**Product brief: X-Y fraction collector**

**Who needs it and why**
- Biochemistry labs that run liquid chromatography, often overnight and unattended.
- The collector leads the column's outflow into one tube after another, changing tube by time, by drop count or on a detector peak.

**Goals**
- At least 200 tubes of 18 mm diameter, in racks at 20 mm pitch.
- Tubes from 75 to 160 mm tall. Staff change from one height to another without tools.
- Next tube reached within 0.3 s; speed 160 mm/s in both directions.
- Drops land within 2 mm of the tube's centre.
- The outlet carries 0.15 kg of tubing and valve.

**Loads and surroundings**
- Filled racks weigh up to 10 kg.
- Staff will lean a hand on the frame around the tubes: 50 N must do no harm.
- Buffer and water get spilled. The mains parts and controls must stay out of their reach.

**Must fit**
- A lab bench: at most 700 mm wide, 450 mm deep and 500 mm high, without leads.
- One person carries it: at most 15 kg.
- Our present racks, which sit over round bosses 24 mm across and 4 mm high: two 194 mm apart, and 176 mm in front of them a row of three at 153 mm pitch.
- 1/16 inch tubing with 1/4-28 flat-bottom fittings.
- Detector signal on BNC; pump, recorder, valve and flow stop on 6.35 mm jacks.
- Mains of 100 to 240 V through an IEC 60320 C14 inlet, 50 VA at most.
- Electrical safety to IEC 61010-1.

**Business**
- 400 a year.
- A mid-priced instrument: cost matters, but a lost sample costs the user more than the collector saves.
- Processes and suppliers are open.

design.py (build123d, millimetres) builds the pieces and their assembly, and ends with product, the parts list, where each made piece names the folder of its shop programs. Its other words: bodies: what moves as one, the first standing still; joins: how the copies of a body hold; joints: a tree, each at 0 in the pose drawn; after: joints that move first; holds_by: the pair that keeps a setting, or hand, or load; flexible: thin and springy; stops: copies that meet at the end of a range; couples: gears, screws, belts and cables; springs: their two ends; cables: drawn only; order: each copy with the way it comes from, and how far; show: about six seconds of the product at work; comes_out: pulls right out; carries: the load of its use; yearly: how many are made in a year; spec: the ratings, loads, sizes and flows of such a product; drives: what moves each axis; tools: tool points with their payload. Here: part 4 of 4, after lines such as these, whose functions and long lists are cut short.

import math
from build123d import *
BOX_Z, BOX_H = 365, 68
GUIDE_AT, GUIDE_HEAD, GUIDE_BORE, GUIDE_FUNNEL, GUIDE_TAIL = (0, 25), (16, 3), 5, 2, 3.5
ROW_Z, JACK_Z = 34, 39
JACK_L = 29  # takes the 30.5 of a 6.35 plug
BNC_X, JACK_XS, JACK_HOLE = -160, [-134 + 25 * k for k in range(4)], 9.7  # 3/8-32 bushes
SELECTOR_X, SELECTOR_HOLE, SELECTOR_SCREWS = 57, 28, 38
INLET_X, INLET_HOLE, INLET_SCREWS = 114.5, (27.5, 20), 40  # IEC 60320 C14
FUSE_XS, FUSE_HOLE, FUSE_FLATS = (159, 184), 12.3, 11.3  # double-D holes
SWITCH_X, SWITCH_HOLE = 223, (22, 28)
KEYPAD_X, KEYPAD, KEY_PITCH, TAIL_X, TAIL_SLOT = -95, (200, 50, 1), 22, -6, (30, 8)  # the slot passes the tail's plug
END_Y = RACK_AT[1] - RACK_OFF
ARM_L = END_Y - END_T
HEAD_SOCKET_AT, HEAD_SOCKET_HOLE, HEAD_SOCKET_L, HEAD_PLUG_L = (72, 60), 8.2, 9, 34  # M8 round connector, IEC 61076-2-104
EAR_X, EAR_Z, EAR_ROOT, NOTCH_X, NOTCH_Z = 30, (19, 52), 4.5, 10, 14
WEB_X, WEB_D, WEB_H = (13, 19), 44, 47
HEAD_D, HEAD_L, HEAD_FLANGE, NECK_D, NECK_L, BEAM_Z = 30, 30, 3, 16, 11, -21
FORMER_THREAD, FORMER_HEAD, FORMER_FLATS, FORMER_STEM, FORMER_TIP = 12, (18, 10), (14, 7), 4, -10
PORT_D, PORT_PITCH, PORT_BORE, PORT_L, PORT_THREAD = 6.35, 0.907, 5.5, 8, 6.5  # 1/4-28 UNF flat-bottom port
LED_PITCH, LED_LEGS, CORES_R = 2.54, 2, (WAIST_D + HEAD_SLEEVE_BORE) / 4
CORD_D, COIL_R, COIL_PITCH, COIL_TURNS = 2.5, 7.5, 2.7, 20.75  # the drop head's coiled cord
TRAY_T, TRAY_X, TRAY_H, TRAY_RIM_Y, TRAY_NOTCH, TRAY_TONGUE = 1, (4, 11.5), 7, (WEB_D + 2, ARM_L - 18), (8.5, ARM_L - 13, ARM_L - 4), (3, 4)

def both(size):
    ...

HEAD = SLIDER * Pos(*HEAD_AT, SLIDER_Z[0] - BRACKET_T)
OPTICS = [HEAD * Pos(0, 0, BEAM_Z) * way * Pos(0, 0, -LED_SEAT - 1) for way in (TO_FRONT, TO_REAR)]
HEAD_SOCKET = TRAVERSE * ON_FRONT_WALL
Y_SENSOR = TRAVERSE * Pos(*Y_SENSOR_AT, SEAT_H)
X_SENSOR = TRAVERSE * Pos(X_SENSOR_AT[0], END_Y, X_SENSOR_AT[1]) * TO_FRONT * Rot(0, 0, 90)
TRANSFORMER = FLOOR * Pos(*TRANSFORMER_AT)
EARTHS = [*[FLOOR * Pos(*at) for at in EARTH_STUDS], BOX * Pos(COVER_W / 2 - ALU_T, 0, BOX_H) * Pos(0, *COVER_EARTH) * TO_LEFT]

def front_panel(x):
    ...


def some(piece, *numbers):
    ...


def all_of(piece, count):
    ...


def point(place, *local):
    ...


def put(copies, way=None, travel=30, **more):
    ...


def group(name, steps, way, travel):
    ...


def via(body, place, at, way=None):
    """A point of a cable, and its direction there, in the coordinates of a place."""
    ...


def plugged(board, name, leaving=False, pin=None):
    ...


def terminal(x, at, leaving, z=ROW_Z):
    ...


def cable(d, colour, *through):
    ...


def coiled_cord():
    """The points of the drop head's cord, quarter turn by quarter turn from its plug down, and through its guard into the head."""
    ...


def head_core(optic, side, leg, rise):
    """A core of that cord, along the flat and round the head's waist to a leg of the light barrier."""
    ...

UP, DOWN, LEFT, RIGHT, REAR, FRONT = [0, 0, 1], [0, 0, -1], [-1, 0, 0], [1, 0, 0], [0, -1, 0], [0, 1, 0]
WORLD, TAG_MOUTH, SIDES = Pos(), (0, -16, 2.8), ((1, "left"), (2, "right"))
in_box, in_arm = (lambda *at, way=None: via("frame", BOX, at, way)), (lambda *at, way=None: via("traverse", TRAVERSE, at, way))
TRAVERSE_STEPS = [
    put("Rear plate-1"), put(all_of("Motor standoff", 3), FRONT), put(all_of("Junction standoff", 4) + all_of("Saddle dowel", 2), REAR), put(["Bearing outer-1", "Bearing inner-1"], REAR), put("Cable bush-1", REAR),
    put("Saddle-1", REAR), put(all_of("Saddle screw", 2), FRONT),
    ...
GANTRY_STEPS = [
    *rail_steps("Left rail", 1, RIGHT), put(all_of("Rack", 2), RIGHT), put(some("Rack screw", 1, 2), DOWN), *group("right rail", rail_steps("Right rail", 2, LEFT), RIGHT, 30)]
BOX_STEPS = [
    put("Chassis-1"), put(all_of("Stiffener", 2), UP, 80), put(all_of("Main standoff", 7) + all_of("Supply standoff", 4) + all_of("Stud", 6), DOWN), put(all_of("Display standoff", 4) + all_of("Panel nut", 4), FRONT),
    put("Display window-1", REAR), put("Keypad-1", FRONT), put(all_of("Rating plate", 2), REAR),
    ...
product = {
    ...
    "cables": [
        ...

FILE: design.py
        cable(2, "grey plastic", via("traverse", X_SENSOR, (0, 4, 10), (0, -1, 0)), in_arm(12.2, END_Y + 7, 14.5), *[in_arm(12.2, y, NOTCH_Z + 2.5, way=REAR) for y in (END_Y, ARM_L)],
              *[in_arm(x, ARM_L - 6.5, z, way=UP) for x, z in ((11.5, 23), (10.2, 42.6))], in_arm(10, TRAY_NOTCH[1], WEB_H + TRAY_T + 1.1, way=REAR), *[in_arm(9, y, WEB_H + TRAY_T + 1.1, way=REAR) for y in (270, 50)],
              in_arm(18, 40, 51, way=RIGHT), in_arm(46, 40, 54, way=RIGHT), plugged("Junction", "x home")),
        cable(2, "grey plastic", via("traverse", Y_SENSOR, (0, 4, 10), (0, -1, 0)), in_arm(-5, 8, 26), in_arm(6, 6, 38), in_arm(16, 6, 50, way=RIGHT), in_arm(30, 20, 49, way=FRONT), in_arm(44, 33, 50, way=RIGHT),
              plugged("Junction", "y home")),
        cable(2.5, "#d08a2c plastic", via("traverse", HEAD_SOCKET, (0, 0, -HEAD_SOCKET_L), (0, 0, -1)), in_arm(72, 31, 48, way=DOWN), in_arm(66, 31, 27, way=DOWN), plugged("Junction", "drop")),
        # the drop head's coiled cord; it opens to 3.5 times its length as the head runs out, but is drawn with its coil standing
        cable(CORD_D, "black rubber", *coiled_cord()),
        *[cable(0.5, "#d08a2c plastic", *head_core(optic, side, leg, rise)) for optic, side in zip(OPTICS, (-1, 1)) for leg, rise in zip(both(LED_PITCH), (0.6, -0.2))],

        # PTFE tubing from the column; it hangs free from the guide to the head, but is drawn as following the arm
        cable(1.6, "clear", in_box(*GUIDE_AT, BOX_H + GUIDE_HEAD[1], way=DOWN), in_box(*GUIDE_AT, -GUIDE_TAIL - 4, way=DOWN), in_box(25, 80, -40), in_box(75, 125, -70), in_arm(28, 240, 55), in_arm(21, 160, 36, way=REAR), in_arm(22, 118, 38, way=REAR),
              via("head", HEAD, (-3, 14, 52)), via("head", HEAD, (0, 0, 38), DOWN), via("head", HEAD, (0, 0, NECK_L + FORMER_HEAD[1] - PORT_L), DOWN)),
        cable(2, "brown plastic", terminal(INLET_X, (7, -2, -25), True), in_box(138, -124, 33, way=RIGHT), terminal(FUSE_XS[0], (0, 0, -38), False)),
        cable(2, "blue plastic", terminal(INLET_X, (-7, -2, -25), True), in_box(145, -112, 28, way=RIGHT), terminal(FUSE_XS[1], (0, 0, -38), False)),
        cable(2, "brown plastic", terminal(FUSE_XS[0], (0, 4.8, -30), True), in_box(188, -118, 48, way=RIGHT), terminal(SWITCH_X, (-5, 6, -26), False)),
        cable(2, "blue plastic", terminal(FUSE_XS[1], (0, 4.8, -30), True), in_box(206, -126, 43, way=RIGHT), terminal(SWITCH_X, (5, 6, -26), False)),
        cable(2, "brown plastic", terminal(SWITCH_X, (-5, -6, -26), True), in_box(185, -100, 22, way=LEFT), in_box(95, -108, 40, way=LEFT), terminal(SELECTOR_X, (0, 9, -25), False)),
        cable(2, "blue plastic", terminal(SWITCH_X, (5, -6, -26), True), in_box(226, -75, 50), in_box(220, -46, 60, way=FRONT), via("frame", TRANSFORMER, (14, -26, 49), DOWN)),
        cable(3.5, "grey plastic", terminal(SELECTOR_X, (0, -6, -25), True), in_box(75, -80, 36), in_box(150, -62, 56), in_box(188, -45, 62), via("frame", TRANSFORMER, (-8, -26, 49), DOWN)),
        cable(2.4, "#9bb82c plastic", terminal(INLET_X, (0, 2, -25), True), in_box(106, -134, 20), via("frame", EARTHS[0], TAG_MOUTH, FRONT)),
        cable(2.4, "#9bb82c plastic", via("frame", EARTHS[1], TAG_MOUTH, REAR), in_box(238, -126, 14), in_box(249, -114, 28), in_box(249, -60, 32, way=FRONT), in_box(252, -20, 44, way=UP),
              in_box(252, -50, 56, way=REAR), in_box(258, -102, 51), via("frame", EARTHS[2], TAG_MOUTH, FRONT)),
        cable(3, "red plastic", via("frame", TRANSFORMER, (-10, 26, 49), UP), in_box(178, 22, 61, way=LEFT), plugged("Supply", "secondary")),
        cable(3.5, "red plastic", plugged("Supply", "rail", True), in_box(38, -25, 56), plugged("Main", "power")),
        cable(3.5, "grey plastic", plugged("Main", "display", True), in_box(12, -30, 56), in_box(32, 60, 48), in_box(90, 112, 36), in_box(175, 122, 34), plugged("Display", "main")),
        cable(1, "grey plastic", via("frame", front_panel(TAIL_X), (0, 0, 0), (0, 0, -1)), in_box(16, 134, 34, way=RIGHT), plugged("Display", "keypad")),
        *[cable(1.8, "black rubber", terminal(x, (0, 0, -depth), True, JACK_Z), in_box(x, -123, 48, way=FRONT), plugged("Main", name))
          for name, x, depth in zip(("detector", "pump", "recorder", "valve", "flow stop"), (BNC_X, *JACK_XS), (16, *[JACK_L + 4] * 4))],
    ],
    "order": [
        put("Base-1"), put("Short edging-1", LEFT), put("Short edging-2", RIGHT), put("Long edging-1", REAR), put("Long edging-2", FRONT), put("Top facing-1", UP), put("Bottom facing-1", DOWN),
        put(all_of("Rack locator", 5), UP), put(all_of("Foot", 4), DOWN), put(all_of("Foot screw", 4), DOWN),
        put(all_of("Post collar", 4), UP), put(all_of("Post", 4), UP), put(all_of("Post washer", 4), DOWN), put(all_of("Post screw", 4), DOWN, 40),
        put(all_of("Support collar", 2), UP, 200), put("Thumb screw-1", LEFT), put("Thumb screw-2", RIGHT),
        # the racks' right screws are tightened with the gantry low on the posts, and the pillars with it raised: so rails and posts share one spacing from end to end
        *group("gantry", GANTRY_STEPS, UP, 250), put(some("Rack screw", 3, 4), DOWN), put("Home flag-1", DOWN), put(all_of("Flag screw", 2), DOWN),
        # each knob comes from the mould with its insert in it
        *[step for n, outward in ((1, LEFT), (2, RIGHT)) for step in (
            *[put(f"{name}-{n}", outward) for name in ("Cotter sleeve", "Knob spring", "Spring shim", "Circlip", "Knob washer")],
            *group(f"knob {n}", [put(f"Knob insert-{n}"), put(f"Knob-{n}", outward)], outward, 30))],
        put(all_of("Stop collar", 2), UP, 80), put(all_of("Stop collar screw", 2), FRONT),
        # the traverse is set on the racks from above, and lifts off again once its keepers and home switch are unscrewed
        {"group": "traverse", "steps": TRAVERSE_STEPS}, put("@traverse", path=[[0, 0, 22], [0, 0.6, 0], [0, 0, 200]]),
        put(all_of("Keeper", 3), DOWN), put(some("Keeper screw", 1, 2), REAR), put("Keeper screw-3", FRONT), put("X home switch-1", FRONT), put("X switch screw-1", FRONT),
        *group("control box", BOX_STEPS, UP, 30), put(all_of("Pillar", 4), UP, 80),
        *group("cover", [put("Top cover-1"), put("Stud-7", RIGHT), put("Earth washer-3", LEFT), put("Earth tag-3", LEFT), put("Stud nut-7", LEFT),
                         put("Guide seal-1", UP), put("Tube guide-1", UP, 80), put("Guide nut-1", DOWN, 80)], UP, 80), put(all_of("Cover screw", 4), UP),
        put(["Plug hood-1", "Plug shell-1"], UP),
    ],
    "show": [
        *[{"move": {f"{side} {name}": to for _, side in SIDES}, "seconds": 0.25} for name, to in (("thumb screw", 180), ("collar", -40), ("thumb screw", 0), ("lock", 180))],
        {"move": {"height": -40}, "seconds": 0.6},
        {"move": {"left lock": 0, "right lock": 0}, "seconds": 0.25},
        {"move": {"x": -280, "y": 5}, "seconds": 1.8},
        *[{"move": move, "seconds": seconds} for move, seconds in (({"y": 25}, 0.25), ({"y": 45}, 0.25), ({"y": 220}, 1.1), ({"x": -260}, 0.25), ({"y": 200}, 0.25), ({"y": 180}, 0.25))],
        {"move": {"x": 0, "y": 0}, "seconds": 1.7},
    ],
    "carries": [{"on": ["Base-1"], "newtons": 100}],
    "spec": {
        "grams": 12000,
        "volts": 230,
        "watts": 50,  # the transformer's rating in VA
        "loads": [{"on": "Drop former-1", "newtons": 1.5, "way": DOWN}, {"on": "Rack-1", "newtons": 50, "way": DOWN}],
        "flows": [{"of": "water", "bar": 0.1, "in": point(HEAD, 0, 0, NECK_L + FORMER_HEAD[1]), "out": point(HEAD, 0, 0, FORMER_TIP + 1), "bore": 0.5}],
    },
}
